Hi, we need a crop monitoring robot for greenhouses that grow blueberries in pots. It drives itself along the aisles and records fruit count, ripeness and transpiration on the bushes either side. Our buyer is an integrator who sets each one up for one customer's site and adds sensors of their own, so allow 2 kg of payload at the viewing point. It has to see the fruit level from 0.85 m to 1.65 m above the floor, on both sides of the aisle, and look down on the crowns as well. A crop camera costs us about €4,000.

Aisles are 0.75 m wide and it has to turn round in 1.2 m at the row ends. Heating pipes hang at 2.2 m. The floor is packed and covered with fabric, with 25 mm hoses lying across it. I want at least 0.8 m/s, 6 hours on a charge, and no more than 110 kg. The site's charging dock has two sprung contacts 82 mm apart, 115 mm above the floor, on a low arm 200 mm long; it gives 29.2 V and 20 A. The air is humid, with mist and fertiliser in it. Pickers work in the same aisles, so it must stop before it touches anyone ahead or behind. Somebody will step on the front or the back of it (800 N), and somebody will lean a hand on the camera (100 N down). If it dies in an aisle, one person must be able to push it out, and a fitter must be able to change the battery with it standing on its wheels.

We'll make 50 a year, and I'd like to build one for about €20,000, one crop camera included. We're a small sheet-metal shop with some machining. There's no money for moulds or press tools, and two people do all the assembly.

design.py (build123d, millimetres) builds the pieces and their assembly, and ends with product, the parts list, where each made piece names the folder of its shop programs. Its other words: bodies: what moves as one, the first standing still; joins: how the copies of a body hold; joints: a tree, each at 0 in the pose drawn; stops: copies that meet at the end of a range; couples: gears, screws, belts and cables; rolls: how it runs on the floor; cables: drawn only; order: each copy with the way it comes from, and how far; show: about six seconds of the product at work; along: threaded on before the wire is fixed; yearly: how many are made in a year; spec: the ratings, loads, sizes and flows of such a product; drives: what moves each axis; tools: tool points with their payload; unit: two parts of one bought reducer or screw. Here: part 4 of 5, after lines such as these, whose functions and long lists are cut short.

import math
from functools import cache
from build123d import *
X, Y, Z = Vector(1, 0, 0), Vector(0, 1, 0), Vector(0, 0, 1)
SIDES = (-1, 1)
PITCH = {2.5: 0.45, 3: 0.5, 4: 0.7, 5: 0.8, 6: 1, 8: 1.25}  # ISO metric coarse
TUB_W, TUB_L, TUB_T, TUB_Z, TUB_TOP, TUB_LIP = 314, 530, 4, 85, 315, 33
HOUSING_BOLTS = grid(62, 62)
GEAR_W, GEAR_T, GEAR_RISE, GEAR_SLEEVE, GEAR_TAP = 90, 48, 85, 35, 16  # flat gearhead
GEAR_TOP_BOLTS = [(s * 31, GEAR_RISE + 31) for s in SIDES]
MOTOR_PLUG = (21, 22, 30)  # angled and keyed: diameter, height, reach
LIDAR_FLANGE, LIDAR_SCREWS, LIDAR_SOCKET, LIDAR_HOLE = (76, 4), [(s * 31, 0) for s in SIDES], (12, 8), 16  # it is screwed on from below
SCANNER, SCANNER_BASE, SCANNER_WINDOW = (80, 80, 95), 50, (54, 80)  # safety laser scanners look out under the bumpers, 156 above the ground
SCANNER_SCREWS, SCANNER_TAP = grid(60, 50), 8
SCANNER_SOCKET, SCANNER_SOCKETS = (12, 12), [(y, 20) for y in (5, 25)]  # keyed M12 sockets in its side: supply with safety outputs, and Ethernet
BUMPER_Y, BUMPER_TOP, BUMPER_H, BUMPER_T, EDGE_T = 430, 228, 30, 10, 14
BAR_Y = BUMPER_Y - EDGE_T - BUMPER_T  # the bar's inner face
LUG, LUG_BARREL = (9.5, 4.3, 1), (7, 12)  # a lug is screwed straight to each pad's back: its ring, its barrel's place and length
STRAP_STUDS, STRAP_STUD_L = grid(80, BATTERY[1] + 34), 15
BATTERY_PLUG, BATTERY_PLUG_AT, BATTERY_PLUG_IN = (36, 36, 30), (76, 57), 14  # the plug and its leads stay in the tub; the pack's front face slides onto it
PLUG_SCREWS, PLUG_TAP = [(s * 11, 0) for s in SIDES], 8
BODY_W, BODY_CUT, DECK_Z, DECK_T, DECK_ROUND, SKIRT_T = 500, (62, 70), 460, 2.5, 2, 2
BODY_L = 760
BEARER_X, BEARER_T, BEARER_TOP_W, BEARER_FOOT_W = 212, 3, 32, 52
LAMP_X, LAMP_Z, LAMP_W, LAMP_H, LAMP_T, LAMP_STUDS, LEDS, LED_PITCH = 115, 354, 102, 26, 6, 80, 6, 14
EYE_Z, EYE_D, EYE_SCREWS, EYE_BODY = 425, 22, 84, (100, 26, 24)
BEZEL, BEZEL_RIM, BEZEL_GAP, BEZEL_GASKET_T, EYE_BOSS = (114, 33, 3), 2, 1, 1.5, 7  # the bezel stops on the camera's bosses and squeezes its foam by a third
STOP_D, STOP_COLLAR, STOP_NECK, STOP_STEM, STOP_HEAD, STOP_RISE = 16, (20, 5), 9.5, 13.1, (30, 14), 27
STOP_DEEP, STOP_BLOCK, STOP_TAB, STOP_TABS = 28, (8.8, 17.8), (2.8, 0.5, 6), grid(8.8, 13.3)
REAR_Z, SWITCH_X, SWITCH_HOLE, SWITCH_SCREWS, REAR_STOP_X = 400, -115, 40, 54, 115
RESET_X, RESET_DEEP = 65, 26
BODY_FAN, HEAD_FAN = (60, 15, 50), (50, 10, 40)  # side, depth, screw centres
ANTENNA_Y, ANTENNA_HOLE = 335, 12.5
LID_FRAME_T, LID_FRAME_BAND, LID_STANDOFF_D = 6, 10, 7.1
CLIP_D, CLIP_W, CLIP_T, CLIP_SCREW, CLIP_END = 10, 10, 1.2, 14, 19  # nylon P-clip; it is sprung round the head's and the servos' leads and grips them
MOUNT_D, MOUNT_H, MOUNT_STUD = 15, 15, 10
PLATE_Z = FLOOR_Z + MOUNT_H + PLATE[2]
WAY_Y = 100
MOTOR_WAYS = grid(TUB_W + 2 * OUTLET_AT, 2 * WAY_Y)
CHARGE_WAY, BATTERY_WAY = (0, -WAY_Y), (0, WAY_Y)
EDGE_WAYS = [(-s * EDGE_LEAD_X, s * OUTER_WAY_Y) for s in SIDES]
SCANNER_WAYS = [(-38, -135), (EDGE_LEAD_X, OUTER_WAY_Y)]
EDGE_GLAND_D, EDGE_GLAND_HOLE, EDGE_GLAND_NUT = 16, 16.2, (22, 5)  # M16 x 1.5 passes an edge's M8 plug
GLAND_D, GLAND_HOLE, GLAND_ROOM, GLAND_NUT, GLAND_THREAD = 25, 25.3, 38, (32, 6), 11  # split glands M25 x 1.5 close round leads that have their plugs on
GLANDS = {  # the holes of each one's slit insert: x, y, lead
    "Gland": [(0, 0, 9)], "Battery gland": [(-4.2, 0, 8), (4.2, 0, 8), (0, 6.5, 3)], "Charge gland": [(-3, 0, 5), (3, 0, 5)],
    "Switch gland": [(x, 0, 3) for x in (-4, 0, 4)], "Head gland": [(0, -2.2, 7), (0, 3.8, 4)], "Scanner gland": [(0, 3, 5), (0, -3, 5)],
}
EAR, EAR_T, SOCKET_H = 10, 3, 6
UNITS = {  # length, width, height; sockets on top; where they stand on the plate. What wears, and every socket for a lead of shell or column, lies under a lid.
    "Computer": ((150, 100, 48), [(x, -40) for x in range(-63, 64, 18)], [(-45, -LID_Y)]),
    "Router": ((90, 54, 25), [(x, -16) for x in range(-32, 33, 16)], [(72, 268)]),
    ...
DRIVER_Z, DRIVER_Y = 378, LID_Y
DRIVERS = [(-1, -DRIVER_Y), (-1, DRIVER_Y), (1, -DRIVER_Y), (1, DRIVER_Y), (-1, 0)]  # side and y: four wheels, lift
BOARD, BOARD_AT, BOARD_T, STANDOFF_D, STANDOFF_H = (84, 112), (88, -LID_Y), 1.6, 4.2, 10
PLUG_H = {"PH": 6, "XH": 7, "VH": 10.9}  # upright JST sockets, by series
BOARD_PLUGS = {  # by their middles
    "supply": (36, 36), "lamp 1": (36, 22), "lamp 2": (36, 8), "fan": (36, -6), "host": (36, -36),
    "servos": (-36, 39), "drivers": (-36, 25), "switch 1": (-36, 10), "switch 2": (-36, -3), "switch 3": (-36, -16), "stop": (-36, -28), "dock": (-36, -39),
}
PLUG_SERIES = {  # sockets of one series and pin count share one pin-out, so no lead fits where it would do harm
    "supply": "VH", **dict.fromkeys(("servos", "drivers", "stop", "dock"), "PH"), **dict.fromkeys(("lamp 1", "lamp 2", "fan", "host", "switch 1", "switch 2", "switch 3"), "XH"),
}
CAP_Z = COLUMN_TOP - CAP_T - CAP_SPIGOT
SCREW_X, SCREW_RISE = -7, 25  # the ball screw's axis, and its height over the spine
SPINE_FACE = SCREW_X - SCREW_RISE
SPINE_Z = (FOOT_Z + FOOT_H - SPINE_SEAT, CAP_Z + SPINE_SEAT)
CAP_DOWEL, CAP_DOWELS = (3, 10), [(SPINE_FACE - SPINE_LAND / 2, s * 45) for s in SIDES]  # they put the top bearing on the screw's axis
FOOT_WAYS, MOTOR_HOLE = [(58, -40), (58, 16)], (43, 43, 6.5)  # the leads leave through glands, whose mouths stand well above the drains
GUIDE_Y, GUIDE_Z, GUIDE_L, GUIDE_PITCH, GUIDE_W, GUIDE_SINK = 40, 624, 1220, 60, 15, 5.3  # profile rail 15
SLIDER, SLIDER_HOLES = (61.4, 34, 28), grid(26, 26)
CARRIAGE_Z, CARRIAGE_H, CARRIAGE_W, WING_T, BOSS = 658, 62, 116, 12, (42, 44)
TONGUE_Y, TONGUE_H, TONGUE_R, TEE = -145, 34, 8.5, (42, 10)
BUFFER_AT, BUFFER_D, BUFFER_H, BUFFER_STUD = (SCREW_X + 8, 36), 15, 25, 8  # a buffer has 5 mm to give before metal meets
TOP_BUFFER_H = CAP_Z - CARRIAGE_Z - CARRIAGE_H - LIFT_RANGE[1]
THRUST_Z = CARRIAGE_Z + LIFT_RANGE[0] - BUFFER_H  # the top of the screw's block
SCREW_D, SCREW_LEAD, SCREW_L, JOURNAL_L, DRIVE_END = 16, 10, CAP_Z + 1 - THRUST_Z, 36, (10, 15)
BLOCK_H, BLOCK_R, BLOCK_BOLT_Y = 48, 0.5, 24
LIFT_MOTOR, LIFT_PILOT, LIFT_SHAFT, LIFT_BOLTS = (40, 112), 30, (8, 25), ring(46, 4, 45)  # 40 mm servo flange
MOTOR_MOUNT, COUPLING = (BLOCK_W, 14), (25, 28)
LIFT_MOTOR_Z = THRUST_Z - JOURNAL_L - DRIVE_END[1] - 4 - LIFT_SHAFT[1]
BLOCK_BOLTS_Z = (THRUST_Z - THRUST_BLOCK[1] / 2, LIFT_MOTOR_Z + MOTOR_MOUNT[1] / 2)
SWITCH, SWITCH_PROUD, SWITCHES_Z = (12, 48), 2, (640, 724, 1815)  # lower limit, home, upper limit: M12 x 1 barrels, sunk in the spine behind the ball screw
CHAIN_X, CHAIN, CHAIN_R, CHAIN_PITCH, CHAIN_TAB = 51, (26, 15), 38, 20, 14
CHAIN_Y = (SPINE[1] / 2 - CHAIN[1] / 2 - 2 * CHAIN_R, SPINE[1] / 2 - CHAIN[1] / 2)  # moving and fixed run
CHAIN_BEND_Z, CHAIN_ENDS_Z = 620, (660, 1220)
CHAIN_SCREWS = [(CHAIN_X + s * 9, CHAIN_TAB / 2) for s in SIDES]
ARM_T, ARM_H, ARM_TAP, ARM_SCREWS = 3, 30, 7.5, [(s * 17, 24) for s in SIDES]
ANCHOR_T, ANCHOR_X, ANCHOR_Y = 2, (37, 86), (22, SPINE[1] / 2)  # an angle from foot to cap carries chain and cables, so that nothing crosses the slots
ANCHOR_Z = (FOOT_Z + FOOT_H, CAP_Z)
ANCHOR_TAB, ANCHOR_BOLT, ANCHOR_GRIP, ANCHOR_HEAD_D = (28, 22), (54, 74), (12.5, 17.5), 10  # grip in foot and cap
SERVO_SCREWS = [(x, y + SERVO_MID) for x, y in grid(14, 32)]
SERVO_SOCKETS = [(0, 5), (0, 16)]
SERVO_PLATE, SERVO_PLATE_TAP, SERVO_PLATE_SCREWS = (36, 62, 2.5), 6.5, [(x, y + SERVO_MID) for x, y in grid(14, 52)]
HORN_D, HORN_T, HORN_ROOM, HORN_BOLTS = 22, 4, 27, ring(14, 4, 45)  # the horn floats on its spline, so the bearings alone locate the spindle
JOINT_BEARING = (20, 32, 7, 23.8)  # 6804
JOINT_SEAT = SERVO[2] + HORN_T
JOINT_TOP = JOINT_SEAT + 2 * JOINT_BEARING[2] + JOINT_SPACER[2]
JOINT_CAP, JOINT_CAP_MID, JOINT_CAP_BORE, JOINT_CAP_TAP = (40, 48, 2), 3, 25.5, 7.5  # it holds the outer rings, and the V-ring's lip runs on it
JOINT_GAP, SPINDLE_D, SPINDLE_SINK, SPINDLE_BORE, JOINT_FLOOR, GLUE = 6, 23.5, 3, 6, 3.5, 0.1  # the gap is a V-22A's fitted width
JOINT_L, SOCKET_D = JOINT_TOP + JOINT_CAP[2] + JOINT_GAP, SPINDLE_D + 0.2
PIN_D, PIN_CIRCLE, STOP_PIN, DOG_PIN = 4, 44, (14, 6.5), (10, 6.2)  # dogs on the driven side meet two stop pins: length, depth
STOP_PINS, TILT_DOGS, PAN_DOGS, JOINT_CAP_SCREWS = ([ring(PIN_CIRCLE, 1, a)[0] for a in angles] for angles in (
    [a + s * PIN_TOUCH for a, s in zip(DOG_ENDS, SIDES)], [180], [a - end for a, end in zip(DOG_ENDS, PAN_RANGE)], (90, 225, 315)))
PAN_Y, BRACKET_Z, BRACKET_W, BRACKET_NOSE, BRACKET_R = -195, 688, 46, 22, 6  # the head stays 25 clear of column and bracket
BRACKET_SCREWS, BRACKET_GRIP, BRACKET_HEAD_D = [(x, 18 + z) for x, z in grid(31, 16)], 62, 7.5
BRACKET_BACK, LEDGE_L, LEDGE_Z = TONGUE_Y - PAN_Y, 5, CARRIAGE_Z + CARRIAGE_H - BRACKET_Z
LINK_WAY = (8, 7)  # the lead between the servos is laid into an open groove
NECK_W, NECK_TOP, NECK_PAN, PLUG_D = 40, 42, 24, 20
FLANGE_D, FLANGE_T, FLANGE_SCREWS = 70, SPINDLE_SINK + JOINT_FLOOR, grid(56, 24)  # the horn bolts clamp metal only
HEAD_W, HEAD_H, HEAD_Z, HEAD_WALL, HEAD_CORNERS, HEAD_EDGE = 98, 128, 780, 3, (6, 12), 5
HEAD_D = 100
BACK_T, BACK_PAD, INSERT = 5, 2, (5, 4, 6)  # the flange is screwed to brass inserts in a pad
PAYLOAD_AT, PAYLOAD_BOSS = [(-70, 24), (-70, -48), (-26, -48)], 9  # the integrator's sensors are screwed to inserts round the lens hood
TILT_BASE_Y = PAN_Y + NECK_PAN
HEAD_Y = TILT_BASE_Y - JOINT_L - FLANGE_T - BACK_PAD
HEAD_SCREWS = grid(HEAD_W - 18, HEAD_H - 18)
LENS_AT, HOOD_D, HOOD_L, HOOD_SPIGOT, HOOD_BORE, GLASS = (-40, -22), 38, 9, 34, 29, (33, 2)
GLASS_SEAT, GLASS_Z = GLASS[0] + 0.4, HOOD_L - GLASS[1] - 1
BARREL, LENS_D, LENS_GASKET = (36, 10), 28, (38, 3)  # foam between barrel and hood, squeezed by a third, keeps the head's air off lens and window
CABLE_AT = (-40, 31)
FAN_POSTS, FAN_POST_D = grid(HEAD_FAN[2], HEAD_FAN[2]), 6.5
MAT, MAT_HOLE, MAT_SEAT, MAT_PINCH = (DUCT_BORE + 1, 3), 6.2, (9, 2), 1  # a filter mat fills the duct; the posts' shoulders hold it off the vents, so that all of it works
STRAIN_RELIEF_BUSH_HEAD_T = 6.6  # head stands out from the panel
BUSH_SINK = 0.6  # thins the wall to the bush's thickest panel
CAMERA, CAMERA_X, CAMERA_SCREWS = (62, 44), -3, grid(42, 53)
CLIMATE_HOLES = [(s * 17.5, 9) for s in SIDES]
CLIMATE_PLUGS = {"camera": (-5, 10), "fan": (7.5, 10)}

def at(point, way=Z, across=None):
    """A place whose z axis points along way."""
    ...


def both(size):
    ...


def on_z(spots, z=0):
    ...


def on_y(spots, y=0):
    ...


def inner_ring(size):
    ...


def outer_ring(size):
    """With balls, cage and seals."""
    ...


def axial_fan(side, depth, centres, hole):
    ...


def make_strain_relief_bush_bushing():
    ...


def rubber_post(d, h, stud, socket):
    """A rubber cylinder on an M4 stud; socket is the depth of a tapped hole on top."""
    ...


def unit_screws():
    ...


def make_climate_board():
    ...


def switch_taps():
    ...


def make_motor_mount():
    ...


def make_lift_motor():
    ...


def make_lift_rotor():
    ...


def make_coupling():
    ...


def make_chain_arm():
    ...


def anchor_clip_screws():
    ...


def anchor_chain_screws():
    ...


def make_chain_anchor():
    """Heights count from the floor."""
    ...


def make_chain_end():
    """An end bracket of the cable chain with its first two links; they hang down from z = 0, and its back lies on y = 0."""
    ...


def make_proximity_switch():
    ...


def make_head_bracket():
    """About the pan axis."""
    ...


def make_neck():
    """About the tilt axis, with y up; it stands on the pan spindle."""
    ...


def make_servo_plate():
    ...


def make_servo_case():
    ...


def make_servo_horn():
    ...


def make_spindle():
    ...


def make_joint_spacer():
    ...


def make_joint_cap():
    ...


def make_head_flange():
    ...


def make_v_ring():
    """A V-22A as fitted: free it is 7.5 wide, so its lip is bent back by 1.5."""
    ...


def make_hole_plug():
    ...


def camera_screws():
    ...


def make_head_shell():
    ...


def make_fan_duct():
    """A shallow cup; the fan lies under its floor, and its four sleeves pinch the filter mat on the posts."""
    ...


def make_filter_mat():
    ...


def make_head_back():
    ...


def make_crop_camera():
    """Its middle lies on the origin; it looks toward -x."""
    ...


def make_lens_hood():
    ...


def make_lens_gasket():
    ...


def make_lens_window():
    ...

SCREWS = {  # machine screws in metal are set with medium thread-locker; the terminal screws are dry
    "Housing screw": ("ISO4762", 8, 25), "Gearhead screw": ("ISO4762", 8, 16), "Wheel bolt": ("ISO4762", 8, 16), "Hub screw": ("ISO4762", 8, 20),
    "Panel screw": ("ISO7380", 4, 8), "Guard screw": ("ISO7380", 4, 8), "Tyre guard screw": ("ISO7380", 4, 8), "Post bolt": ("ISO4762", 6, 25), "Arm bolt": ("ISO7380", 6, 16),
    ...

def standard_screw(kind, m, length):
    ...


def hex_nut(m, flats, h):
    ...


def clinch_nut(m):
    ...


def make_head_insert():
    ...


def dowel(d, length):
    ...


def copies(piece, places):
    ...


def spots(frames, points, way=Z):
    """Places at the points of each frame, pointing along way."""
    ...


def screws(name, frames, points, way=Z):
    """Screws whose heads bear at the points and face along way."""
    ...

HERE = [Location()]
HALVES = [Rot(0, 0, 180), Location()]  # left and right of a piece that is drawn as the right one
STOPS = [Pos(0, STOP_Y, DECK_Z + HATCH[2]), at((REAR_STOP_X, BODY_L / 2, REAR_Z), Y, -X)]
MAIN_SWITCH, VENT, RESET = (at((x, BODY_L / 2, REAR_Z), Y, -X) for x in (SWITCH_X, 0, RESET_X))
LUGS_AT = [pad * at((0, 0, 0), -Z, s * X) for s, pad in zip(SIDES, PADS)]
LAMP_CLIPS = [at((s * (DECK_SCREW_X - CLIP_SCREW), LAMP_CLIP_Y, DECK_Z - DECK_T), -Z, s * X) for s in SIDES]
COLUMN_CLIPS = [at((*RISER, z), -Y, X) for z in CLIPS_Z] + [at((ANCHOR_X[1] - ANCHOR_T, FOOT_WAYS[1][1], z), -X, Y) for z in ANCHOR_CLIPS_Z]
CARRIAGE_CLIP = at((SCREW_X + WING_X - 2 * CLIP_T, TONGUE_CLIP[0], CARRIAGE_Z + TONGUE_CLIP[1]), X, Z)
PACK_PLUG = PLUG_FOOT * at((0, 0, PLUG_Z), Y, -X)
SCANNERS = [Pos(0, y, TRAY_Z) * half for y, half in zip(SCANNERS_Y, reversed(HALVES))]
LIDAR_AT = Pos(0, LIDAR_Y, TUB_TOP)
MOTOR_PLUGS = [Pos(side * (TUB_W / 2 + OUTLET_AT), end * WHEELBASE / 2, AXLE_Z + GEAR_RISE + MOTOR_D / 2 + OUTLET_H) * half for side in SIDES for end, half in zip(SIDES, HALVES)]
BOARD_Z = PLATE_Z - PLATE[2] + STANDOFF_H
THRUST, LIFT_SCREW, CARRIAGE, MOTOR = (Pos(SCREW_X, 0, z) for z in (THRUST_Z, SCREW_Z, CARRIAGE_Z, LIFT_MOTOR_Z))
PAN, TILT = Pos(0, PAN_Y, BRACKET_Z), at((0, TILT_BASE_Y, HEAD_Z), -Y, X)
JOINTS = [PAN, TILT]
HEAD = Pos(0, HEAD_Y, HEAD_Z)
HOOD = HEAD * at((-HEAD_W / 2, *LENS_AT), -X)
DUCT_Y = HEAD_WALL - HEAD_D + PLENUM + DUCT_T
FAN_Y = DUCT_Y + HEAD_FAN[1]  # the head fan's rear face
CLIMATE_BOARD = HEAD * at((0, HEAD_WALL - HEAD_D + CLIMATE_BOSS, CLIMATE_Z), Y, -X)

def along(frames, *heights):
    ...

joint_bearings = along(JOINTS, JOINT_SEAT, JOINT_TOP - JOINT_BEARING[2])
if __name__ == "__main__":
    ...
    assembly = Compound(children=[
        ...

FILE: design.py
        MOTOR * Pos(0, 0, MOTOR_MOUNT[1]) * make_motor_mount(),  # Motor mount-1
        MOTOR * make_lift_motor(),  # Lift motor-1
        MOTOR * make_lift_rotor(),  # Lift rotor-1
        *screws("Motor screw", [MOTOR], on_z(LIFT_BOLTS, MOTOR_MOUNT[1])),  # Motor screw
        MOTOR * Pos(0, 0, MOTOR_MOUNT[1] + 1) * make_coupling(),  # Coupling-1
        *screws("Block bolt", HERE, [(SPINE_FACE + BLOCK_H, s * BLOCK_BOLT_Y, z) for z in BLOCK_BOLTS_Z for s in SIDES], X),  # Block bolt
        Pos(*BUFFER_AT, THRUST_Z) * rubber_post(BUFFER_D, BUFFER_H, BUFFER_STUD, 0),  # Buffer-1
        at((*BUFFER_AT, CAP_Z), -Z) * rubber_post(BUFFER_D, TOP_BUFFER_H, BUFFER_STUD, 0),  # Top buffer-1
        *copies(make_proximity_switch(), spots(HERE, [(SPINE_FACE + SWITCH_PROUD, 0, z) for z in SWITCHES_Z], X)),  # Proximity switch
        *copies(hex_nut(12, 18, 6), spots([Pos(0, 0, SPINE_Z[0])], switch_taps(), -X)),  # Sensor nut
        CARRIAGE * make_chain_arm(),  # Chain arm-1
        *screws("Arm screw", [CARRIAGE], [(BOSS[0] / 2 + ARM_T, y, z) for y, z in ARM_SCREWS], X),  # Arm screw
        make_chain_anchor(),  # Chain anchor-1
        *copies(clinch_nut(5), [at((*ANCHOR_BOLT, z - s * ANCHOR_T), -s * Z) for s, z in zip(SIDES, ANCHOR_Z)]),  # Anchor nut
        *copies(clinch_nut(4), spots(HERE, anchor_clip_screws(), X)),  # Clip nut
        *copies(clinch_nut(3), spots(HERE, anchor_chain_screws(), Y)),  # Chain nut
        *copies(standard_screw(*SCREWS["Anchor screw"]), [at((*ANCHOR_BOLT, z + s * grip), s * Z) for s, z, grip in zip(SIDES, ANCHOR_Z, ANCHOR_GRIP)]),  # Anchor screw
        *copies(make_chain_end(), [Pos(CHAIN_X, CHAIN_Y[0] - CHAIN[1] / 2, CHAIN_ENDS_Z[0]), Pos(CHAIN_X, CHAIN_Y[1] + CHAIN[1] / 2, CHAIN_ENDS_Z[1]) * HALVES[0]]),  # Chain end
        *screws("Chain screw", HERE, [(x, CHAIN_Y[0] - CHAIN[1] / 2 + 2, CHAIN_ENDS_Z[0] + z) for x, z in CHAIN_SCREWS], Y),  # Chain screw
        *screws("Chain screw", HERE, [(x, CHAIN_Y[1] + CHAIN[1] / 2 - 2, CHAIN_ENDS_Z[1] + z) for x, z in CHAIN_SCREWS], -Y),  # Chain screw

        PAN * make_head_bracket(),  # Head bracket-1
        *screws("Bracket screw", [PAN], on_y(BRACKET_SCREWS, BRACKET_BACK - BRACKET_GRIP), -Y),  # Bracket screw
        TILT * make_neck(),  # Neck-1
        Pos(0, PAN_Y, HEAD_Z + NECK_TOP) * make_hole_plug(),  # Hole plug-1
        *copies(make_servo_plate(), JOINTS),  # Servo plate
        *copies(make_servo_case(), JOINTS),  # Servo
        *copies(make_servo_horn(), JOINTS),  # Servo horn
        *screws("Servo screw", JOINTS, on_z(SERVO_SCREWS, -SERVO_PLATE[2]), -Z),  # Servo screw
        *screws("Plate screw", JOINTS, on_z(SERVO_PLATE_SCREWS, -SERVO_PLATE[2]), -Z),  # Plate screw
        *copies(outer_ring(JOINT_BEARING), joint_bearings),  # Joint bearing outer
        *copies(inner_ring(JOINT_BEARING), joint_bearings),  # Joint bearing inner
        *copies(make_spindle(), JOINTS),  # Spindle
        *copies(make_joint_spacer(), along(JOINTS, JOINT_SEAT + JOINT_BEARING[2])),  # Joint spacer
        *copies(make_joint_cap(), along(JOINTS, JOINT_TOP)),  # Joint cap
        *screws("Joint cap screw", JOINTS, on_z(JOINT_CAP_SCREWS, JOINT_TOP + JOINT_CAP[2])),  # Joint cap screw
        *copies(dowel(PIN_D, STOP_PIN[0]), spots(JOINTS, on_z(STOP_PINS, JOINT_TOP - STOP_PIN[1]))),  # Stop pin
        *copies(dowel(PIN_D, DOG_PIN[0]), [place for joint, dogs in zip(JOINTS, (PAN_DOGS, TILT_DOGS)) for place in spots([joint], on_z(dogs, JOINT_L + DOG_PIN[1]), -Z)]),  # Dog pin
        *copies(make_v_ring(), along(JOINTS, JOINT_L - JOINT_GAP)),  # V-ring
        *screws("Horn bolt", JOINTS, on_z(HORN_BOLTS, JOINT_L + SPINDLE_SINK + JOINT_FLOOR)),  # Horn bolt
        TILT * Pos(0, 0, JOINT_L) * make_head_flange(),  # Head flange-1
        *screws("Flange screw", [TILT], on_z(FLANGE_SCREWS, JOINT_L), -Z),  # Flange screw
        *copies(make_head_insert(), spots([HEAD], on_y(FLANGE_SCREWS, BACK_PAD), Y) + spots([HEAD], [(-HEAD_W / 2, *spot) for spot in PAYLOAD_AT], -X)),  # Head insert
        HEAD * make_head_back(),  # Head back-1
        HEAD * make_head_shell(),  # Head shell-1
        *screws("Head screw", [HEAD], on_y(HEAD_SCREWS), Y),  # Head screw
        HEAD * Pos(CAMERA_X, *LENS_AT) * make_crop_camera(),  # Crop camera-1
        *screws("Camera screw", [HEAD], on_y(camera_screws(), LENS_AT[0] + CAMERA[1] / 2 - 2.5), -Y),  # Camera screw
        HEAD * at((0, HEAD_WALL - HEAD_D + MAT_SEAT[1], 0), Y, X) * make_filter_mat(),  # Filter mat-1
        CLIMATE_BOARD * make_climate_board(),  # Climate board-1
        *screws("Climate screw", [CLIMATE_BOARD], on_z(CLIMATE_HOLES, BOARD_T)),  # Climate screw
        HEAD * at((0, DUCT_Y, 0), -Y, X) * make_fan_duct(),  # Fan duct-1
        HEAD * at((0, FAN_Y, 0), -Y, X) * axial_fan(*HEAD_FAN, 3.4),  # Head fan-1
        *screws("Vent screw", [HEAD], on_y(FAN_POSTS, FAN_Y), Y),  # Vent screw
        HOOD * make_lens_hood(),  # Lens hood-1
        HOOD * Pos(0, 0, GLASS_Z) * make_lens_window(),  # Lens window-1
        HOOD * Pos(0, 0, -HEAD_WALL - LENS_GASKET[1]) * make_lens_gasket(),  # Lens gasket-1
        HEAD * at((BUSH_SINK - HEAD_W / 2, *CABLE_AT), -X, Y) * make_strain_relief_bush_bushing(),  # Cable bush-1
    ])


# ================================================================ Cables

def rounded_way(corners, r):
    """Points and directions along straight runs between the corners, joined by bends of radius r."""
    corners = [Vector(c) for c in corners]
    ways = [(b - a).normalized() for a, b in zip(corners, corners[1:])]
    marks = [(corners[0], ways[0])]
    for corner, before, after in zip(corners[1:], ways, ways[1:]):
        lead = r * math.tan(math.radians(before.get_angle(after)) / 2)
        if lead > 0.5:
            marks += [(corner - before * lead, before), (corner + after * lead, after)]
    return marks + [(corners[-1], ways[-1])]


def through(body, marks):
    return [[body, [round(v, 1) for v in Vector(point)], [round(v, 3) for v in Vector(way).normalized()]] for point, way in marks]


def bend_radius(d):
    return 3.3 * d


def cable(d, colour, *corners, body="frame"):
    return {"d": d, "finish": colour + " rubber", "through": through(body, rounded_way(corners, bend_radius(d)))}


def socket(name, k, copy=0):
    (_, _, height), sockets, places = UNITS[name]
    return Vector(places[copy][0] + sockets[k][0], places[copy][1] + sockets[k][1], PLATE_Z + height + SOCKET_H)


def plug(name):
    return Vector(BOARD_AT[0] + BOARD_PLUGS[name][0], BOARD_AT[1] + BOARD_PLUGS[name][1], BOARD_Z + BOARD_T + PLUG_H[PLUG_SERIES[name]])


def driver_socket(n, k):
    """Sockets count from the robot's middle: motor, plus, minus, bus in and out, safety line in and out."""
    (side, y), ((_, _, height), sockets, _) = DRIVERS[n], UNITS["Driver"]
    return Vector(side * (BEARER_X - BEARER_T - height - SOCKET_H), y + (1 if y > 0 else -1) * sockets[k][0], DRIVER_Z + sockets[k][1])


def level(point, z):
    return Vector(point.X, point.Y, z)


def patch(d, colour, a, b, z, *via):
    """Between two sockets that face up, at the height z, by way of some spots in plan."""
    return cable(d, colour, a, level(a, z), *on_z(via, z), level(b, z), b)


def inboard(n, k, reach):
    return driver_socket(n, k) - X * (DRIVERS[n][0] * reach)


def to_driver(d, colour, start, n, k, reach=25):
    return cable(d, colour, start, level(start, driver_socket(n, k).Z), inboard(n, k, reach), driver_socket(n, k))


def from_wall(d, colour, start, way, reach, end, z):
    """From a part in the body's wall to a socket that faces up."""
    out = Vector(start) + way * reach
    return cable(d, colour, start, out, *([level(out, z)] if abs(out.Z - z) > 1 else []), level(end, z), end)


def from_below(d, colour, corners, end, z, *via):
    """Up through the floor, or down through the deck, to a socket that faces up."""
    return cable(d, colour, *corners, level(Vector(corners[-1]), z), *on_z(via, z), level(end, z), end)


def chain_loop(x):
    near, far = CHAIN_Y
    return through("carriage", [((x, far, CHAIN_BEND_Z), -Z), ((x, (near + far) / 2, CHAIN_BEND_Z - CHAIN_R), -Y), ((x, near, CHAIN_BEND_Z), Z)])


def chain_links():
    """The two side bands of the cable chain, between its ends."""
    return [{"d": 6, "finish": "black plastic", "through": through("frame", [((x, CHAIN_Y[1], CHAIN_ENDS_Z[1] - 2 * CHAIN_PITCH), -Z)]) + chain_loop(x)} for x in (CHAIN_X + u for u in both(CHAIN[0] - 3))]


def clip_centre(clip):
    return (clip * Pos(0, 0, CLIP_D / 2 + CLIP_T)).position


def lift_cable(d, start, aside, chain_x, crown):
    """From the body through the foot's gland, up the chain's anchor and through the chain."""
    way, riser, far = Vector(FOOT_WAYS[1]) + Y * aside, clip_centre(COLUMN_CLIPS[-1]) + Y * aside, CHAIN_Y[1]
    climb = [start, level(start, 426), level(way, 426), level(way, 534), level(riser, 562), level(riser, crown), (chain_x, far, crown), (chain_x, far, CHAIN_ENDS_Z[1])]
    return through("frame", rounded_way(climb, bend_radius(d))) + chain_loop(chain_x)


def to_tongue(x, crown, drop, clip):
    """From the chain's moving end, down beside the carriage, and straight out through the slot's middle."""
    return [(x, CHAIN_Y[0], CHAIN_ENDS_Z[0] + CHAIN_PITCH), (x, CHAIN_Y[0], crown), (*drop, crown), (*drop, clip.Z), (clip.X, drop[1], clip.Z), clip - Y * CLIP_W]


def head_cable():
    """Its loop from the clip under the tongue to the head is long enough for all of pan and tilt."""
    (_, aside, d), x, y, z = GLANDS["Head gland"][0], CHAIN_X - 4, HEAD_Y + CABLE_AT[0], HEAD_Z + CABLE_AT[1]
    clip = clip_centre(CARRIAGE_CLIP) - Z * aside
    out = rounded_way(to_tongue(x, 728, (73, -62), clip), bend_radius(d)) + [((-16, PAN_Y + 30, clip.Z - 2), (-0.3, -1, 0))]
    loop = [((-90, HEAD_Y - 70, HEAD_Z - 24), (-0.2, -0.2, 1))]
    plug_x = CAMERA_X - 9
    inside = rounded_way([(-HEAD_W / 2 - STRAIN_RELIEF_BUSH_HEAD_T, y, z), (plug_x, y, z), (plug_x, y, HEAD_Z + LENS_AT[1] + CAMERA[1] / 2 + SOCKET_H)], bend_radius(d))
    return {"d": d, "finish": "black rubber", "through": lift_cable(d, socket("Computer", 3), aside, x, 1322) + through("carriage", out) + through("head", loop + inside)}


def servo_cables():
    """The second converter's supply and the controller's pair meet at the column's socket."""
    (_, aside, d), x, under, groove = GLANDS["Head gland"][1], CHAIN_X + 4, BRACKET_Z - SERVO_PLATE[2], TONGUE_Y - LINK_WAY[1] / 2
    first, second = (PAN_Y + y for _, y in SERVO_SOCKETS)
    clip = clip_centre(CARRIAGE_CLIP) - Z * aside
    out = [*to_tongue(x, 712, (81, -62), clip), (0, second + 22, under - 15), (0, second, under - 15), (0, second, under)]
    link = [(0, first, under), (0, first, under - 21), (0, groove, under - 21), (0, groove, BRACKET_Z + JOINT_TOP + 4)]
    slack = [((16, TILT_BASE_Y + 32, HEAD_Z + 12), (0.2, 0, 1)), ((8, TILT_BASE_Y + 26, HEAD_Z + 38), (-0.7, -0.4, -0.2))]
    tilt = [((0, TILT_BASE_Y + SERVO_PLATE[2], HEAD_Z + SERVO_SOCKETS[1][1]), -Y)]
    return [patch(3, "grey", plug("servos"), socket("Column socket", 2), 396), patch(4, "black", socket("Converter", 2, 1), socket("Column socket", 2), 408),
            {"d": d, "finish": "dark grey rubber", "through": lift_cable(d, socket("Column socket", 3), aside, x, 1312) + through("carriage", rounded_way(out, bend_radius(d)))},
            {"d": d, "finish": "dark grey rubber", "through": through("carriage", rounded_way(link, bend_radius(d)) + slack) + through("neck", tilt)}]


def head_leads():
    """The board's lead has a loop, so that it is plugged into the camera with the shell held aside."""
    plugs = {name: (CLIMATE_BOARD * Pos(x, y, BOARD_T + PLUG_H["XH"])).position for name, (x, y) in CLIMATE_PLUGS.items()}
    aux = Vector(CAMERA_X + 9, HEAD_Y + CABLE_AT[0], HEAD_Z + LENS_AT[1] + CAMERA[1] / 2 + SOCKET_H)
    fan = Vector(plugs["fan"].X, HEAD_Y + FAN_Y - 2, HEAD_Z + HEAD_FAN[0] / 2)
    high, low, near, far = plugs["camera"].Z, aux.Z + 14, HEAD_Y - 14, HEAD_Y - 64
    loop = [(plugs["camera"].X, far, high), (-28, far, high), (-28, near, high), (28, near, high), (28, near, low), (28, far, low), (aux.X, far, low)]
    return [cable(2.5, "black", plugs["camera"], *loop, level(aux, low), aux, body="head"), cable(2, "red", plugs["fan"], level(fan, plugs["fan"].Z), fan, body="head")]


def driver_line(colour, start, order, k, reach):
    """One line from start through all the drivers, in at socket k and out at the next."""
    links = [cable(3, colour, driver_socket(a, k + 1), inboard(a, k + 1, reach), inboard(b, k, reach), driver_socket(b, k)) for a, b in zip(order, order[1:])]
    return [to_driver(3, colour, start, order[0], k, reach), *links]


def battery_lead(k):
    """Minus, plus or data: from the plug, well above the pack's way out, to its gland."""
    x, y, _ = GLANDS["Battery gland"][k]
    top, way = (PACK_PLUG * Pos(-x, BATTERY_PLUG[2] / 2, BATTERY_PLUG[1] / 2 + 4 + y)).position, Vector(BATTERY_WAY) + Vector(x, y)
    return [top, level(top, 200 - y), (40 + x, -WAY_Y + y, 250 - y), level(way, 250 - y)]


def charge_lead(k):
    """From a pad's lug, round the scanner with slack for taking the contacts off, and between pack and motor to its gland."""
    lug, s = (LUGS_AT[k] * Pos(LUG_BARREL[0], 0, LUG_BARREL[1])).position, SIDES[k]
    return [lug, lug + Y * 20, (s * 95, -238, 178), (lug.X, -165, 184), (GLANDS["Charge gland"][k][0], CHARGE_WAY[1], 285)]


def scanner_lead(n, k):
    """From a socket to its gland: the front scanner's climb between pack and motor, the rear one's outside the door."""
    start, out = ((SCANNERS[n] * Pos(-SCANNER[0] / 2 - SCANNER_SOCKET[1] - reach, *SCANNER_SOCKETS[k])).position for reach in (0, 30 - 8 * k))
    way = Vector(SCANNER_WAYS[n]) + Vector(GLANDS["Scanner gland"][k][:2])
    return [start, out, level(way, 135)] if n else [start, out, (out.X, -160, 150), (out.X, -160, 225), level(way, 270)]

# Supply rails
#   25.6 V, 100 A (16 mm2, 105 C): battery - plug - 100 A fuse - main switch - control fuse block - two contactors in series - drive fuse block. The minus bar takes every return.
#     All loads together draw 51 A rated and 101 A at their peaks; the pack gives 100 A, and 200 A for 10 s.
#   Drive fuse block: 25 A for each wheel driver and 20 A for the lift's (2.5 mm2), 10 A for converter 2. A wheel motor draws 10 A rated and 20 A at its peak, the lift motor 5 A and 15 A.
#   Control fuse block: 10 A for converter 1, and 5 A for the safety relay, which feeds the scanners, the contactors' coils and the five brakes (1 mm2).
#   12 V, limited to 10 A, converter 1: computer, router and controller board (0.75 mm2). The computer feeds the inertial unit, the lidar, the front camera and, by the head cable, the crop camera.
#   12 V, limited to 10 A, converter 2: both servos (0.75 mm2, 2.7 A each at their peak).
#   12 V, 1.5 A fuse, controller board: lamps, body fan and proximity switches, 0.7 A in all.
#   5 V, 0.3 A: crop camera - climate board - head fan.
#   29.2 V, 20 A charge (4 mm2): pads - charge diode - 30 A fuse - battery, ahead of the main switch. The diode keeps the pads dead, and the dock alone powers it, so a flat pack charges too.
# Each wheel motor and the lift motor has one hybrid cable to its driver: phases, Hall sensors or encoder, and brake; a wheel's also tells that its brake lever is lifted, which bars driving.
# The controller, on the computer's USB, commands the drivers and reads the pack on one RS-485 line, and commands the servos on another.
#   It reads the three proximity switches, the safety relay's stop contact and the diode's charging contact.
# Two stop buttons, two safety edges and two scanners go to the safety relay. Its safety line takes torque enable and brake supply from every driver, so the brakes close whatever the motors feed back.
#   From the last driver the line returns to the relay, with the drivers' safe speed and direction.
#   A stop button or an edge also drops both contactors, and latches: wheels, lift, pan and tilt stay without power.
#   The reset button acts when it is let go, so a stuck one does nothing. It frees the latch and starts nothing: that takes a new order and free fields.
#   No button overrides a pressed edge; the robot is pushed off it with its brake levers lifted.
#   A scanner's protective field only opens the safety line, which closes by itself 2 s after the field is free.
# Each scanner has two leads: supply and safety outputs at the relay, and Ethernet by the router to the computer, which slows down for what enters the warning field.
# At 0.94 m/s the robot runs 103 in the 110 ms that scanner, relay and brakes take, and brakes in 169; the protective fields reach 500 beyond each bumper, the warning fields 1500.
#   To dock, or among leaves, the computer asks the relay, by a lead of its own, to mute the fields. The relay does so only while the drivers hold a safe speed of 0.1 m/s; the lamps then flash.
#   At that speed the robot stops in 7, within the edge's 14. The relay lets it turn on the spot at no other: a bumper's end swings at 0.2 m/s and stops in 17, within its cap's 24.
def cables():
    front, rear, drives, control = -BODY_L / 2 + SKIRT_T, BODY_L / 2 - SKIRT_T, 0, 1
    switch = [(MAIN_SWITCH * Pos(x, 12, -SKIRT_T - 44 - SOCKET_H)).position for x in both(28)]
    live, high, relay = socket("Fuse block", 0, control), REAR_Z + 12, [socket("Safety relay", k) for k in range(14)]
    power = [
        from_below(8, "black", battery_lead(0), socket("Bus bar", 0), 392), from_below(8, "red", battery_lead(1), socket("Fuse holder", 1), 436),
        from_wall(8, "red", switch[0], -Y, 30, socket("Fuse holder", 0), high), from_wall(8, "red", switch[1], -Y, 50, live, high),
        patch(8, "red", live, socket("Contactor", 1), 422), patch(8, "red", socket("Contactor", 0), socket("Contactor", 0, 1), 422), patch(8, "red", socket("Contactor", 1, 1), socket("Fuse block", 0, drives), 422),
        patch(3, "red", socket("Fuse block", 5, control), relay[8], 404), patch(3, "black", socket("Bus bar", 7), relay[8], 430),
        patch(3, "red", socket("Fuse block", 3, control), socket("Converter", 0), 430), patch(3, "red", socket("Fuse block", 6, drives), socket("Converter", 0, 1), 434),
        *[patch(3, "black", socket("Bus bar", 6), socket("Converter", 1, n), 386 + 4 * n) for n in (0, 1)],
        patch(4, "black", socket("Converter", 2), socket("Computer", 0), 410), patch(4, "black", socket("Converter", 3), socket("Router", 4), 444), patch(4, "black", socket("Converter", 4), plug("supply"), 394),
        *[to_driver(4, colour, socket(unit, k), n, pin) for n, k in enumerate((2, 3, 5, 4, 1)) for colour, unit, pin in (("red", "Fuse block", 1), ("black", "Bus bar", 2))],
    ]
    charge = [from_below(5, "black", charge_lead(0), socket("Bus bar", 7), 386), from_below(5, "red", charge_lead(1), socket("Charge diode", 0), 386)]
    charge.append(patch(5, "red", socket("Charge diode", 1), socket("Fuse holder", 2), 412))
    outlets = [[(place * Pos(0, -MOTOR_PLUG[2] - out, MOTOR_PLUG[1] / 2)).position for out in (0, 15)] for place in MOTOR_PLUGS]
    motors = [cable(GLANDS["Gland"][0][2], "orange", *outlets[n], (*way, 255), (*way, driver_socket(n, 0).Z), inboard(n, 0, 20), driver_socket(n, 0)) for n, way in enumerate(sorted(MOTOR_WAYS))]
    lift, lift_socket = Vector(SCREW_X, 0, LIFT_MOTOR_Z - LIFT_MOTOR[1] - 8), socket("Column socket", 1)
    motors += [cable(6, "orange", lift, level(lift, 384), (-30, 70, 384), (-52, 130, 398), level(lift_socket, 398), lift_socket), to_driver(6, "orange", socket("Column socket", 0), 4, 0, 36)]
    bus = driver_line("grey", plug("drivers"), (2, 0, 4, 1, 3), 3, 14)
    data = battery_lead(2)
    bus.append(cable(3, "grey", *data, level(data[-1], driver_socket(3, 4).Z), inboard(3, 4, 14), driver_socket(3, 4)))
    edge_z = BUMPER_TOP - BUMPER_H / 2
    edges = [[(x, math.copysign(BAR_Y + BUMPER_T, y), edge_z), (x, y, edge_z)] for x, y in EDGE_WAYS]
    safety = [from_below(5, "black", edges[0], relay[3], 404), from_below(5, "black", edges[1], relay[9], 432)]
    safety += [from_below(5, "yellow", scanner_lead(0, 0), relay[0], 440), from_below(5, "blue", scanner_lead(0, 1), socket("Router", 1), 424, (-40, 30)),
               from_below(5, "yellow", scanner_lead(1, 0), relay[10], 440), from_below(5, "blue", scanner_lead(1, 1), socket("Router", 3), 386)]
    tabs = [(stop * Pos(*STOP_TABS[-1], -STOP_DEEP - STOP_TAB[2])).position for stop in STOPS]
    safety += [
        patch(3, "yellow", tabs[0], relay[1], 416), from_wall(3, "yellow", tabs[1], -Y, 30, relay[12], tabs[1].Z),
        from_wall(3, "yellow", (RESET_X, BODY_L / 2 - RESET_DEEP, REAR_Z), -Y, 30, relay[11], REAR_Z),
        *[patch(3, "yellow", relay[6 - n], socket("Contactor", 2, n), 406 + 4 * n) for n in (0, 1)],
        *driver_line("yellow", relay[7], (1, 3, 2, 0, 4), 5, 19), to_driver(3, "yellow", relay[13], 4, 6, 30),
        patch(3, "grey", relay[2], plug("stop"), 408), patch(4, "grey", relay[4], socket("Computer", 6), 432, (-38, -20)),
    ]
    signals = [
        *[from_below(3, "black", [(s * LAMP_X, front + 4, LAMP_Z), (s * LAMP_X, front + 15, LAMP_Z), (clip.X, front + 12, clip.Z), clip + Y * 25], plug(name), 396)
          for s, clip, name in zip(SIDES, map(clip_centre, LAMP_CLIPS), ("lamp 1", "lamp 2"))],
        from_wall(2, "red", (BODY_FAN[0] / 2, rear - BODY_FAN[1] / 2, REAR_Z), X, 20, plug("fan"), 444),
        patch(3, "grey", plug("dock"), socket("Charge diode", 2), 378), patch(3, "grey", plug("host"), socket("Computer", 7), 406),
        patch(4, "grey", socket("Inertial unit", 0), socket("Computer", 4), 410), patch(5, "blue", socket("Router", 0), socket("Computer", 1), 418, (-40, 20)),
        patch(4, "black", (LIDAR_AT * Pos(0, 0, LIDAR_SOCKET[1])).position, socket("Computer", 5), 406),
        from_wall(4, "black", (-30, front + EYE_BODY[2] + SOCKET_H, EYE_Z), Y, 40, socket("Computer", 2), EYE_Z),
        patch(3, "black", Vector(0, ANTENNA_Y, DECK_Z - 12), socket("Router", 2), 420),
    ]
    back, clip = SPINE_FACE + SWITCH_PROUD - SWITCH[1], clip_centre(COLUMN_CLIPS[0])
    for n, (z, (x, _, _)) in enumerate(zip(SWITCHES_Z, GLANDS["Switch gland"])):  # round the spine's back, down its clips, and across below the slot
        riser, way, across = clip + X * 3 * (n - 1), Vector(FOOT_WAYS[0]) + X * x, 556 + 4 * n
        corners = [(back, 0, z), (back - 11, 0, z), (back - 11, clip.Y + 16, z), (back + 2, clip.Y, z), level(riser, z), level(riser, across), (20, clip.Y, across), level(way, across)]
        signals.append(from_below(3, "grey", corners, plug(f"switch {n + 1}"), 430 + 4 * n))
    return power + charge + motors + bus + safety + signals + chain_links() + [head_cable()] + servo_cables() + head_leads()


# ================================================================ Product

def named(piece, *numbers):
    return [f"{piece}-{n}" for n in numbers]


def first(piece, count, skip=0):
    return named(piece, *range(skip + 1, skip + count + 1))


def share(piece, count, k):
    """The k-th set of count copies."""
    return first(piece, count, k * count)


def made(name, material, finish):
    return {name: {"folder": name.lower().replace(" ", "_"), "material": material, "finish": finish}}


def bought(name, what, material, finish, grams, *threads, **more):
    return {name: {"bought": what, "material": material, "finish": finish, "grams": grams, **({"threads": list(threads)} if threads else {}), **more}}


def thread(male, d, start, way, length, pitch=None):
    return {"male": male, "d": d, "pitch": pitch or PITCH[d], "from": list(Vector(start)), "to": list(Vector(start) + way * length)}


def put(copy_names, way=None, travel=60, **more):
    names = [copy_names] if isinstance(copy_names, str) else copy_names
    return {"put": names, **({"from": list(way), "travel": travel} if way else {}), **more}


def built(name, steps, way, travel):
    """A group that is built aside, then put in."""
    return [{"group": name, "steps": steps}, put("@" + name, way, travel)]


def bearing(kind, n):
    return [f"{kind} bearing outer-{n}", f"{kind} bearing inner-{n}"]


STEEL, STRONG_STEEL, ALU_SHEET, ALU, PROFILE = "mild steel S235", "structural steel S355", "aluminium 5052-H32", "aluminium 6061-T6", "aluminium 6063-T6"
WHITE, BLACK, BRIGHT, FOAM = "#e9eeee paint", "black paint", "anodised aluminium", ("foam", "black foam")
GEARMOTOR = "brushless gear motor 24 V 200 W 3000 rpm, 50:1, flat with hollow shaft, Hall sensors, plug and spring-applied brake of 0.2 N m with release lever"
WHEEL = "pneumatic wheel 12 x 5.00-6, knobby, on a steel rim, 4 holes on 100"
LIFT_SERVO = "sealed servo motor 24 V 100 W 0.32 N m, 40 flange, with encoder and spring-applied brake"
BALL_SCREW = f"ball screw and nut 16 x 10 with wipers, black-chrome plated, thread {SCREW_L} long, 10.8 kN"
GUIDE = f"profile rail and carriage 15, chrome plated, {GUIDE_L} long, 11.4 kN"
BUS_SERVO = "brushless bus servo 12 V, steel gears 350:1, 2 N m, current limited to 3.5 N m peak (6 at stall), absolute magnetic encoder"
STOP = "emergency stop button 16 mm, 30 mm head, twist release, 2 NC"
LAMP = "sealed lamp with 6 LEDs, 12 V 3 W"
ISOLATOR = "battery main switch 48 V 200 A, panel mounting"
BATTERY_PACK = "flat LiFePO4 battery pack 25.6 V 50 Ah, 100 A, with protection board, thermistor and RS-485, sealed, with its keyed, floating blind-mate plug"
ANGULAR = "angular contact ball bearing 7001, 12 x 28 x 8, sealed"
DEEP_GROOVE = "deep groove ball bearing 6000-2RS, 10 x 26 x 8, sealed"

pieces = {
    **made("Tub", ALU_SHEET, BLACK), **made("End wall", ALU_SHEET, BLACK), **made("Rear wall", ALU_SHEET, BLACK), **made("Front grille", STEEL, BLACK),
    **made("Rear panel", ALU_SHEET, "grey paint"), **made("Battery door", ALU_SHEET, "grey paint"), **made("Rear guard", ALU_SHEET, WHITE),
    **made("Bumper bar", STRONG_STEEL, BLACK), **made("Bumper arm", STRONG_STEEL, BLACK), **made("Bumper bracket", ALU, WHITE),
    **made("Contact carrier", ALU_SHEET, BRIGHT), **made("Contact holder", "acetal (POM)", "white plastic"), **made("Contact pad", "brass C360", "#c8862c brass"), **made("Dock pad", "acetal (POM)", "black plastic"),
    **made("Battery tray", ALU_SHEET, BLACK), **made("Tray catch", ALU, "aluminium"), **made("Battery strap", STEEL, "zinc steel"), **made("Strap pad", *FOAM),
    **made("Bearing housing", ALU, BRIGHT), **made("Bearing spacer", ALU, "aluminium"), **made("Axle", "steel C45", "zinc steel"), **made("Hub", ALU, BRIGHT),
    **made("Floor pan", ALU_SHEET, "aluminium"), **made("Tyre guard", ALU_SHEET, BLACK), **made("Bearer", ALU_SHEET, "aluminium"), **made("Electronics plate", ALU_SHEET, "aluminium"),
    **made("Deck", ALU_SHEET, WHITE), **made("Front skirt", ALU_SHEET, WHITE), **made("Rear skirt", ALU_SHEET, WHITE), **made("Stop hatch", ALU_SHEET, WHITE),
    **made("Bezel", ALU_SHEET, WHITE), **made("Bezel gasket", *FOAM), **made("Deck rail", PROFILE, BRIGHT),
    **made("Deck coaming", ALU_SHEET, BRIGHT), **made("Deck gasket", *FOAM), **made("Saddle", STEEL, WHITE),
    **made("Lid", ALU_SHEET, WHITE), **made("Lid frame", ALU_SHEET, BRIGHT), **made("Lid gasket", *FOAM), **made("Foot seal", *FOAM),
    **made("Column foot", ALU, WHITE), **made("Column cap", ALU, WHITE), **made("Spine", PROFILE, "dark grey anodised aluminium"), **made("Column cover", ALU_SHEET, WHITE),
    **made("Carriage", ALU, "black anodised aluminium"), **made("Thrust block", ALU, "black anodised aluminium"), **made("Motor mount", ALU, "black anodised aluminium"), **made("Bearing retainer", STEEL, "zinc steel"),
    **made("Chain arm", STEEL, BLACK), **made("Chain anchor", ALU_SHEET, "aluminium"),
    **made("Head bracket", ALU, WHITE), **made("Neck", ALU, WHITE), **made("Head back", "PA12", WHITE), **made("Head shell", "PA12", WHITE), **made("Fan duct", "PA12", "dark grey plastic"),
    **made("Servo plate", ALU_SHEET, WHITE), **made("Spindle", ALU, "aluminium"), **made("Lens hood", ALU, "#9a7896 anodised aluminium"),
    **made("Joint spacer", ALU, "aluminium"), **made("Joint cap", ALU_SHEET, BRIGHT), **made("Head flange", ALU, BRIGHT),
    **made("Controller board", "FR4", "green plastic"), **made("Climate board", "FR4", "green plastic"),
    **made("Plug bracket", ALU_SHEET, "aluminium"), **made("Filter mat", *FOAM), **made("Lens gasket", *FOAM),

    **bought("Gearmotor", GEARMOTOR, "aluminium", BLACK, 3000, *[thread(False, 8, p, -Z, GEAR_TAP) for p in on_z(HOUSING_BOLTS + GEAR_TOP_BOLTS, -TUB_T)]),
    **bought("Gearmotor output", GEARMOTOR, "steel", "bright steel", 220), **bought("Brake lever", GEARMOTOR, "steel", "blackened steel", 16), **bought("Gearmotor plug", GEARMOTOR, "PA6", "black plastic", 18),
    **bought("Rim", WHEEL, "steel", BLACK, 1200), **bought("Tyre", WHEEL, "rubber", "black rubber", 1700),
    **bought("Bore circlip", "bore circlip DIN 472 47 x 1.75, groove 49.5 x 1.85", "spring steel", "blackened steel", 6.5, flexible=True),
    **bought("Axle circlip", "shaft circlip DIN 471 20 x 1.2, groove 19 x 1.3", "spring steel", "blackened steel", 1.3, flexible=True),
    **bought("Screw circlip", "shaft circlip DIN 471 10 x 1, groove 9.6 x 1.1", "spring steel", "blackened steel", 0.4, flexible=True),
    **bought("Shaft seal", "rotary shaft seal 28 x 47 x 7, type A, nbr", "rubber", "black rubber", 17),
    **bought("Key", "parallel key DIN6885 A 6 x 6 x 25, steel C45", "steel C45", "bright steel", 6.7),
    **bought("Hub washer", "shaft end washer 8.4 x 30 x 4", "steel", "zinc steel", 20),
    **bought("Safety edge", "pressure-sensitive safety edge 30 x 14, self-adhesive, made to length with two active end caps", "rubber EPDM", "black rubber", 215),
    **bought("Scanner", "safety laser scanner 80 x 80 x 95, 24 V 6 W, IP65, 60 ms, with protective and warning fields and Ethernet", "aluminium", "black plastic", 500,
             *[thread(False, 5, p, Z, SCANNER_TAP) for p in on_z(SCANNER_SCREWS)]),
    **bought("Lidar", "navigation lidar, USB 5 V 2 W, sealed, with a seal on its mounting face", "PC", "black plastic", 220),
    **bought("Shell seal", "self-adhesive EPDM sponge D-strip 9 x 5.5, cut to length", *FOAM, 45),
    **bought("Battery", BATTERY_PACK, "ABS", "black plastic", 11000), **bought("Battery plug", BATTERY_PACK, "PA6", "black plastic", 70, *[thread(False, 4, p, Z, PLUG_TAP) for p in on_z(PLUG_SCREWS)]),
    **{name: bought(name, "split cable gland M25 x 1.5, IP67, with a slit insert for " + " + ".join(f"{d} mm" for _, _, d in leads), "PA6", "black plastic", 15,
                    thread(True, GLAND_D, (0, 0, 0), -Z, GLAND_THREAD, 1.5))[name] for name, leads in GLANDS.items()},
    **bought("Gland nut", "nylon lock nut M25 x 1.5 for a gland", "PA6", "black plastic", 2.7, thread(False, GLAND_D, (0, 0, 0), Z, GLAND_NUT[1], 1.5)),
    "Edge gland": {"bought": f"GLAND M{EDGE_GLAND_D}", "finish": "black plastic"},
    **bought("Edge gland nut", "nylon lock nut M16 x 1.5 for a gland", "PA6", "black plastic", 1.3, thread(False, EDGE_GLAND_D, (0, 0, 0), Z, EDGE_GLAND_NUT[1], 1.5)),
    **bought("Rail seal", "bonded seal washer M5, 5.7 x 9 x 1, stainless with an nbr lip", "stainless steel", "stainless steel", 0.3),
    **bought("Cable bush", "strain relief bushing, hole 12.7 x 11.4, round cord 7.2", "PA6", "black plastic", 1.6), **bought("Cable clip", f"nylon P-clip {CLIP_D} mm, {CLIP_W} wide, M4, black", "PA6", "black plastic", 1),
    **bought("Cable lug", "crimp ring terminal M4, 4 mm2, bent 90 degrees", "copper", "tin", 2),
    **bought("Rubber mount", "rubber buffer mount 15 x 15 M4, stud 10 mm and tapped hole", "rubber", "black rubber", 7.6, thread(True, 4, (0, 0, 0), -Z, MOUNT_STUD), thread(False, 4, (0, 0, MOUNT_H), -Z, 6)),
    **{name: bought(name, f"rubber stop buffer {BUFFER_D} x {h} with M4 stud", "rubber", "black rubber", grams, thread(True, 4, (0, 0, 0), -Z, BUFFER_STUD))[name]
       for name, h, grams in (("Buffer", BUFFER_H, 8), ("Top buffer", TOP_BUFFER_H, 5))},
    **bought("Driver", "brushless servo driver 24 V 20 A, 40 A peak, RS-485, with safe torque off, safe speed and direction, and a brake output that has its own supply", "aluminium", "black anodised aluminium", 240),
    **bought("Computer", "fanless vision computer 12 V 25 W", "aluminium", "dark grey anodised aluminium", 900),
    **bought("Router", "Wi-Fi and 4G router 12 V 4 W with three Ethernet ports", "steel", "dark grey paint", 160),
    **bought("Inertial unit", "inertial measurement unit, USB 5 V 0.3 W", "aluminium", "red anodised aluminium", 50),
    **bought("Converter", "isolated DC converter 24 V to 12 V, 10 A", "aluminium", "aluminium", 260),
    **bought("Bus bar", "bus bar 150 A with 8 terminals on an insulating base", "PA6", "black plastic", 110),
    **bought("Fuse block", "blade fuse block 125 A, 6 ways, with cover and fuses", "PA6", "black plastic", 110),
    **bought("Fuse holder", "two-way MIDI fuse holder with 100 A and 30 A fuses", "PA6", "black plastic", 70),
    **bought("Charge diode", "ideal diode module 9 to 60 V, 40 A, with charging contact", "aluminium", "black anodised aluminium", 80),
    **bought("Column socket", "plug-in terminal block 32 A with two pairs of keyed sockets", "PA6", "green plastic", 45),
    **bought("Contactor", "sealed DC contactor 150 A, coil 12 to 36 V, with mirror contact", "PA6", "black plastic", 170),
    **bought("Safety relay", "programmable two-channel safety relay 24 V for stop buttons, safety edges and scanners, with muting, monitored reset and a USB port", "PA6", "yellow plastic", 200),
    **bought("Lamp", LAMP, "aluminium", "dark grey paint", 40, *[thread(True, 3, (x, 0, 0), -Z, 8) for x in both(LAMP_STUDS)]), **bought("Lamp lens", LAMP, "PC", "#dfe6e6 plastic", 3),
    **bought("Front camera", "wide-angle navigation camera, USB 5 V 1.5 W, sealed front", "aluminium", "black plastic", 90, *[thread(False, 3, (x, 0, BEZEL_GAP), -Z, 8) for x in both(EYE_SCREWS)]),
    **bought("Stop button", STOP, "PA6", "grey plastic", 5, thread(True, STOP_D, (0, 0, -STOP_NECK), Z, 9, 1)), **bought("Stop button head", STOP, "PA6", "red plastic", 6),
    **bought("Stop button nut", STOP, "PA6", "grey plastic", 1.5, thread(False, STOP_D, (0, 0, -SKIRT_T), -Z, 3.9, 1)), **bought("Stop button contacts", STOP, "PA6", "grey plastic", 5),
    **bought("Reset button", "sealed push button 16 mm, 1 NO, 36 V 2 A", "stainless steel", "stainless steel", 15, thread(True, STOP_D, (0, 0, 0), -Z, 14, 1)),
    **bought("Reset nut", "panel nut M16 x 1, 3 high", "brass", "nickel", 2.8, thread(False, STOP_D, (0, 0, 0), Z, 3, 1)),
    **bought("Main switch", ISOLATOR, "PA6", "black plastic", 170, *[thread(False, 4, (x, 0, -SKIRT_T), -Z, 9) for x in both(SWITCH_SCREWS)]), **bought("Main switch knob", ISOLATOR, "PA6", "red plastic", 12),
    **bought("Body fan", "axial fan 60 x 60 x 15, 12 V 1.6 W, 28 m3/h", "PBT", "black plastic", 41), **bought("Head fan", "axial fan 50 x 50 x 10, 5 V 0.8 W, 15 m3/h", "PBT", "black plastic", 18),
    **bought("Fan filter", "filter guard for a 60 mm fan, with washable mat and snap-on louvred cover", "PA6", "white plastic", 14),
    **bought("Antenna", "Wi-Fi and 4G puck antenna with M12 stud", "ABS", "white plastic", 45, thread(True, 12, (0, 0, 0), -Z, 12, 1)),
    **bought("Rail cap", "end cap with ribbed pegs for a 45 x 15 profile", "PA6", "black plastic", 4),
    **bought("Slot nut", "T-slot nut for profile, slot 10, M6, slide-in, steel", "mild steel", "zinc steel", 17, thread(False, 6, (0, 0, 2), -Z, 8)),
    **bought("Guide rail", GUIDE, "bearing steel", "ground steel", 1770),
    **bought("Guide block", GUIDE, "bearing steel", "ground steel", 180, *[thread(False, 4, (SLIDER[2], y, z), -X, 5) for y, z in SLIDER_HOLES]),
    **bought("Ball screw", BALL_SCREW, "bearing steel", "dark grey steel", 1820, thread(True, 12, (0, 0, -JOURNAL_L), Z, 16, 1)), **bought("Ball nut", BALL_SCREW, "bearing steel", "grey steel", 241),
    **bought("Lock nut", "bearing lock nut M12 x 1 with collar and set screw", "steel", "blackened steel", 14, thread(False, 12, (0, 0, -13), Z, 7, 1)),
    **bought("Thrust bearing outer", ANGULAR, "bearing steel", "ground steel", 15), **bought("Thrust bearing inner", ANGULAR, "bearing steel", "ground steel", 6),
    **bought("Top bearing outer", DEEP_GROOVE, "bearing steel", "ground steel", 14), **bought("Top bearing inner", DEEP_GROOVE, "bearing steel", "ground steel", 5),
    **bought("Lift motor", LIFT_SERVO, "aluminium", BLACK, 700, *[thread(False, 4, p, -Z, 8) for p in on_z(LIFT_BOLTS)]), **bought("Lift rotor", LIFT_SERVO, "steel", "bright steel", 14),
    **bought("Coupling", "jaw coupling 25 x 28 with clamp hubs, bores 8 and 10, 5 N m", "aluminium", "aluminium", 30),
    **bought("Proximity switch", "inductive proximity switch M12 x 1, flush, 4 mm on all metals (factor 1), 10 to 30 V, NPN", "brass", "nickel", 25, thread(True, SWITCH[0], (0, 0, 0), -Z, SWITCH[1], 1)),
    **bought("Chain end", "end bracket of a cable chain 11 x 20 inside, R38, 38 links", "PA6", "black plastic", 6),
    **bought("Servo", BUS_SERVO, "aluminium", "black plastic", 80, *[thread(False, 2.5, p, Z, 5) for p in on_z(SERVO_SCREWS)]),
    **bought("Servo horn", BUS_SERVO, "aluminium", "aluminium", 5, *[thread(False, 2.5, p, -Z, HORN_T - 0.2) for p in on_z(HORN_BOLTS, JOINT_SEAT)]),
    **bought("V-ring", "V-ring seal V-22A for shafts 21 to 24, nbr", "rubber", "black rubber", 2), **bought("Hole plug", "ribbed hole plug 20 mm, head 24", "LDPE", "white plastic", 1.3, flexible=True),
    **bought("Crop camera", "sealed multispectral and thermal camera, 12 V 5 W, Ethernet, with a 5 V I2C port", "aluminium", "black anodised aluminium", 220),
    **bought("Lens window", "coated multispectral zinc sulphide window 33 x 2", "glass", "#4a2a55 glass", 7),
    **{name + ring_name: {"bought": "BEARING " + size} for name, size in (("Wheel", "6204"), ("Joint", "6804")) for ring_name in (" bearing outer", " bearing inner")},
    **{name + " nut": {"bought": f"CLINCH M{m}"} for name, m in (("Tub", 6), ("Wall", 6), ("Saddle", 6), ("Tray", 6), ("Plug", 5), ("Bearer", 5), ("Guard", 4), ("Mount", 4), ("Driver", 4), ("Unit", 4),
                                                              ("Carrier", 4), ("Lidar", 4), ("Tyre guard", 4), ("Anchor", 5), ("Clip", 4), ("Chain", 3))},
    **{name + " nut": {"bought": f"ISO10511 M{m}"} for name, m in (("Lamp", 3), ("Hatch", 3), ("Fan", 4), ("Deck", 4), ("Strap", 5))}, **{name + " nut": {"bought": "ISO4035 M12x1"} for name in ("Antenna", "Sensor")},
    **{name: {"bought": f"ISO2338 {d}x{length}"} for name, d, length in (("Stop pin", PIN_D, STOP_PIN[0]), ("Dog pin", PIN_D, DOG_PIN[0]), ("Cap dowel", *CAP_DOWEL))},
    "Strap stud": {"bought": f"STUD M5x{STRAP_STUD_L}"}, "Head insert": {"bought": f"INSERT M4x{INSERT[2]}"},
    "Hatch stud": {"bought": "STUD M3x10"}, "Standoff": {"bought": f"STANDOFF M3x{STANDOFF_H}"}, "Lid standoff": {"bought": f"STANDOFF M4x{LID_FRAME_T}"},
    **{name: {"bought": f"{kind} {'' if kind == 'TAPPING' else 'M'}{m}x{length}", "material": "stainless steel", "finish": "blackened steel" if name == "Saddle screw" else "stainless steel"} for name, (kind, m, length) in SCREWS.items()},
}


def wheel_body(k):
    once = ("Tyre", "Rim", "Hub", "Axle", "Axle circlip", "Hub washer", "Hub screw", "Gearmotor output")
    return [f"{name}-{k + 1}" for name in once] + share("Key", 2, k) + share("Wheel bearing inner", 2, k) + share("Wheel bolt", 4, k)


def joint_stator(k):
    counts = {"Servo": 1, "Servo plate": 1, "Servo screw": 4, "Plate screw": 4, "Joint bearing outer": 2, "Joint spacer": 1, "Joint cap": 1, "Joint cap screw": 3, "Stop pin": 2}
    return [copy for piece, count in counts.items() for copy in share(piece, count, k)]


def joint_rotor(k):
    return named("Servo horn", k + 1) + named("Spindle", k + 1) + named("V-ring", k + 1) + share("Horn bolt", 4, k) + share("Joint bearing inner", 2, k)


def driver_fasteners(piece, k):
    """Those on the left or the right bearer."""
    return [copy for n, (side, _) in enumerate(DRIVERS) if side == SIDES[k] for copy in share(piece, 2, n)]


def joined(how, piece, *others):
    return [[other, piece, how] for other in others]


joins = [
    *joined("weld", "Tub-1", "End wall-1", "Rear wall-1"),  # MIG fillets inside
    *[j for k in (0, 1) for j in joined("weld", f"Bumper bar-{k + 1}", *share("Bumper arm", 2, k)) + joined("glue", f"Bumper bar-{k + 1}", f"Safety edge-{k + 1}")],
    *joined("weld", "Deck-1", "Front skirt-1", "Rear skirt-1"), ["Front skirt-1", "Rear skirt-1", "weld"],  # TIG, closed all round and ground flush
    *joined("press", "Tub-1", *first("Tub nut", 12)), *joined("press", "Battery tray-1", *first("Tray nut", 2), *first("Strap stud", 4)), *joined("press", "Rear panel-1", *first("Guard nut", 2)), *joined("press", "Saddle-1", *first("Saddle nut", 6)),
    *[j for k, wall in enumerate(("End wall-1", "Rear wall-1")) for j in joined("press", wall, *share("Wall nut", 4, k)) + joined("press", f"Bearer-{k + 1}", *share("Bearer nut", 5, k), *driver_fasteners("Driver nut", k))],
    *[j for k in (0, 1) for j in joined("press", f"Lid frame-{k + 1}", *share("Lid standoff", 6, k)) + joined("glue", f"Lid frame-{k + 1}", "Deck-1", f"Lid gasket-{k + 1}")],
    *joined("press", "Plug bracket-1", *first("Plug nut", 2)), ["Carrier nut-1", "Contact carrier-1", "press"], ["Shell seal-1", "Floor pan-1", "glue"],
    *joined("press", "Floor pan-1", *first("Lidar nut", 2), *first("Mount nut", 6), *first("Tyre guard nut", 8)), *joined("press", "Stop hatch-1", *first("Hatch stud", 2)),
    *joined("press", "Electronics plate-1", *first("Standoff", 4), *first("Unit nut", len(unit_screws()))),
    *[j for k in range(4) for j in joined("press", f"Bearing housing-{k + 1}", f"Shaft seal-{k + 1}") + joined("press", f"Axle-{k + 1}", *share("Wheel bearing inner", 2, k))],
    *[[f"Rail cap-{k + 1}", f"Deck rail-{k % 2 + 1}", "press"] for k in range(4)],
    ["Cable bush-1", "Head back-1", "snap"], ["Main switch knob-1", "Main switch-1", "press"], *joined("press", "Head back-1", *first("Head insert", 4)), *joined("press", "Head shell-1", *first("Head insert", 3, 4)),
    *joined("press", "Chain anchor-1", *first("Anchor nut", 2), *first("Clip nut", 3), *first("Chain nut", 2)), *joined("press", "Spine-1", *first("Cap dowel", 2)),
    *joined("press", "Head bracket-1", *share("Stop pin", 2, 0)), *joined("press", "Neck-1", *share("Stop pin", 2, 1), *first("Dog pin", 2)), ["Dog pin-3", "Head flange-1", "press"],
    *joined("glue", "Deck-1", *first("Deck rail", 2)), ["Column foot-1", "Saddle-1", "glue"],  # bedded in polyurethane sealant, which rings every hole
    *joined("glue", "Deck coaming-1", "Deck-1", "Deck gasket-1"), ["Stop hatch-1", "Deck-1", "glue"],  # coaming and hatch are bedded in sealant; all foam is self-adhesive
    ["Bezel gasket-1", "Front skirt-1", "glue"], ["Foot seal-1", "Column foot-1", "glue"], *[[f"Strap pad-{n}", f"Battery strap-{n}", "glue"] for n in (1, 2)],
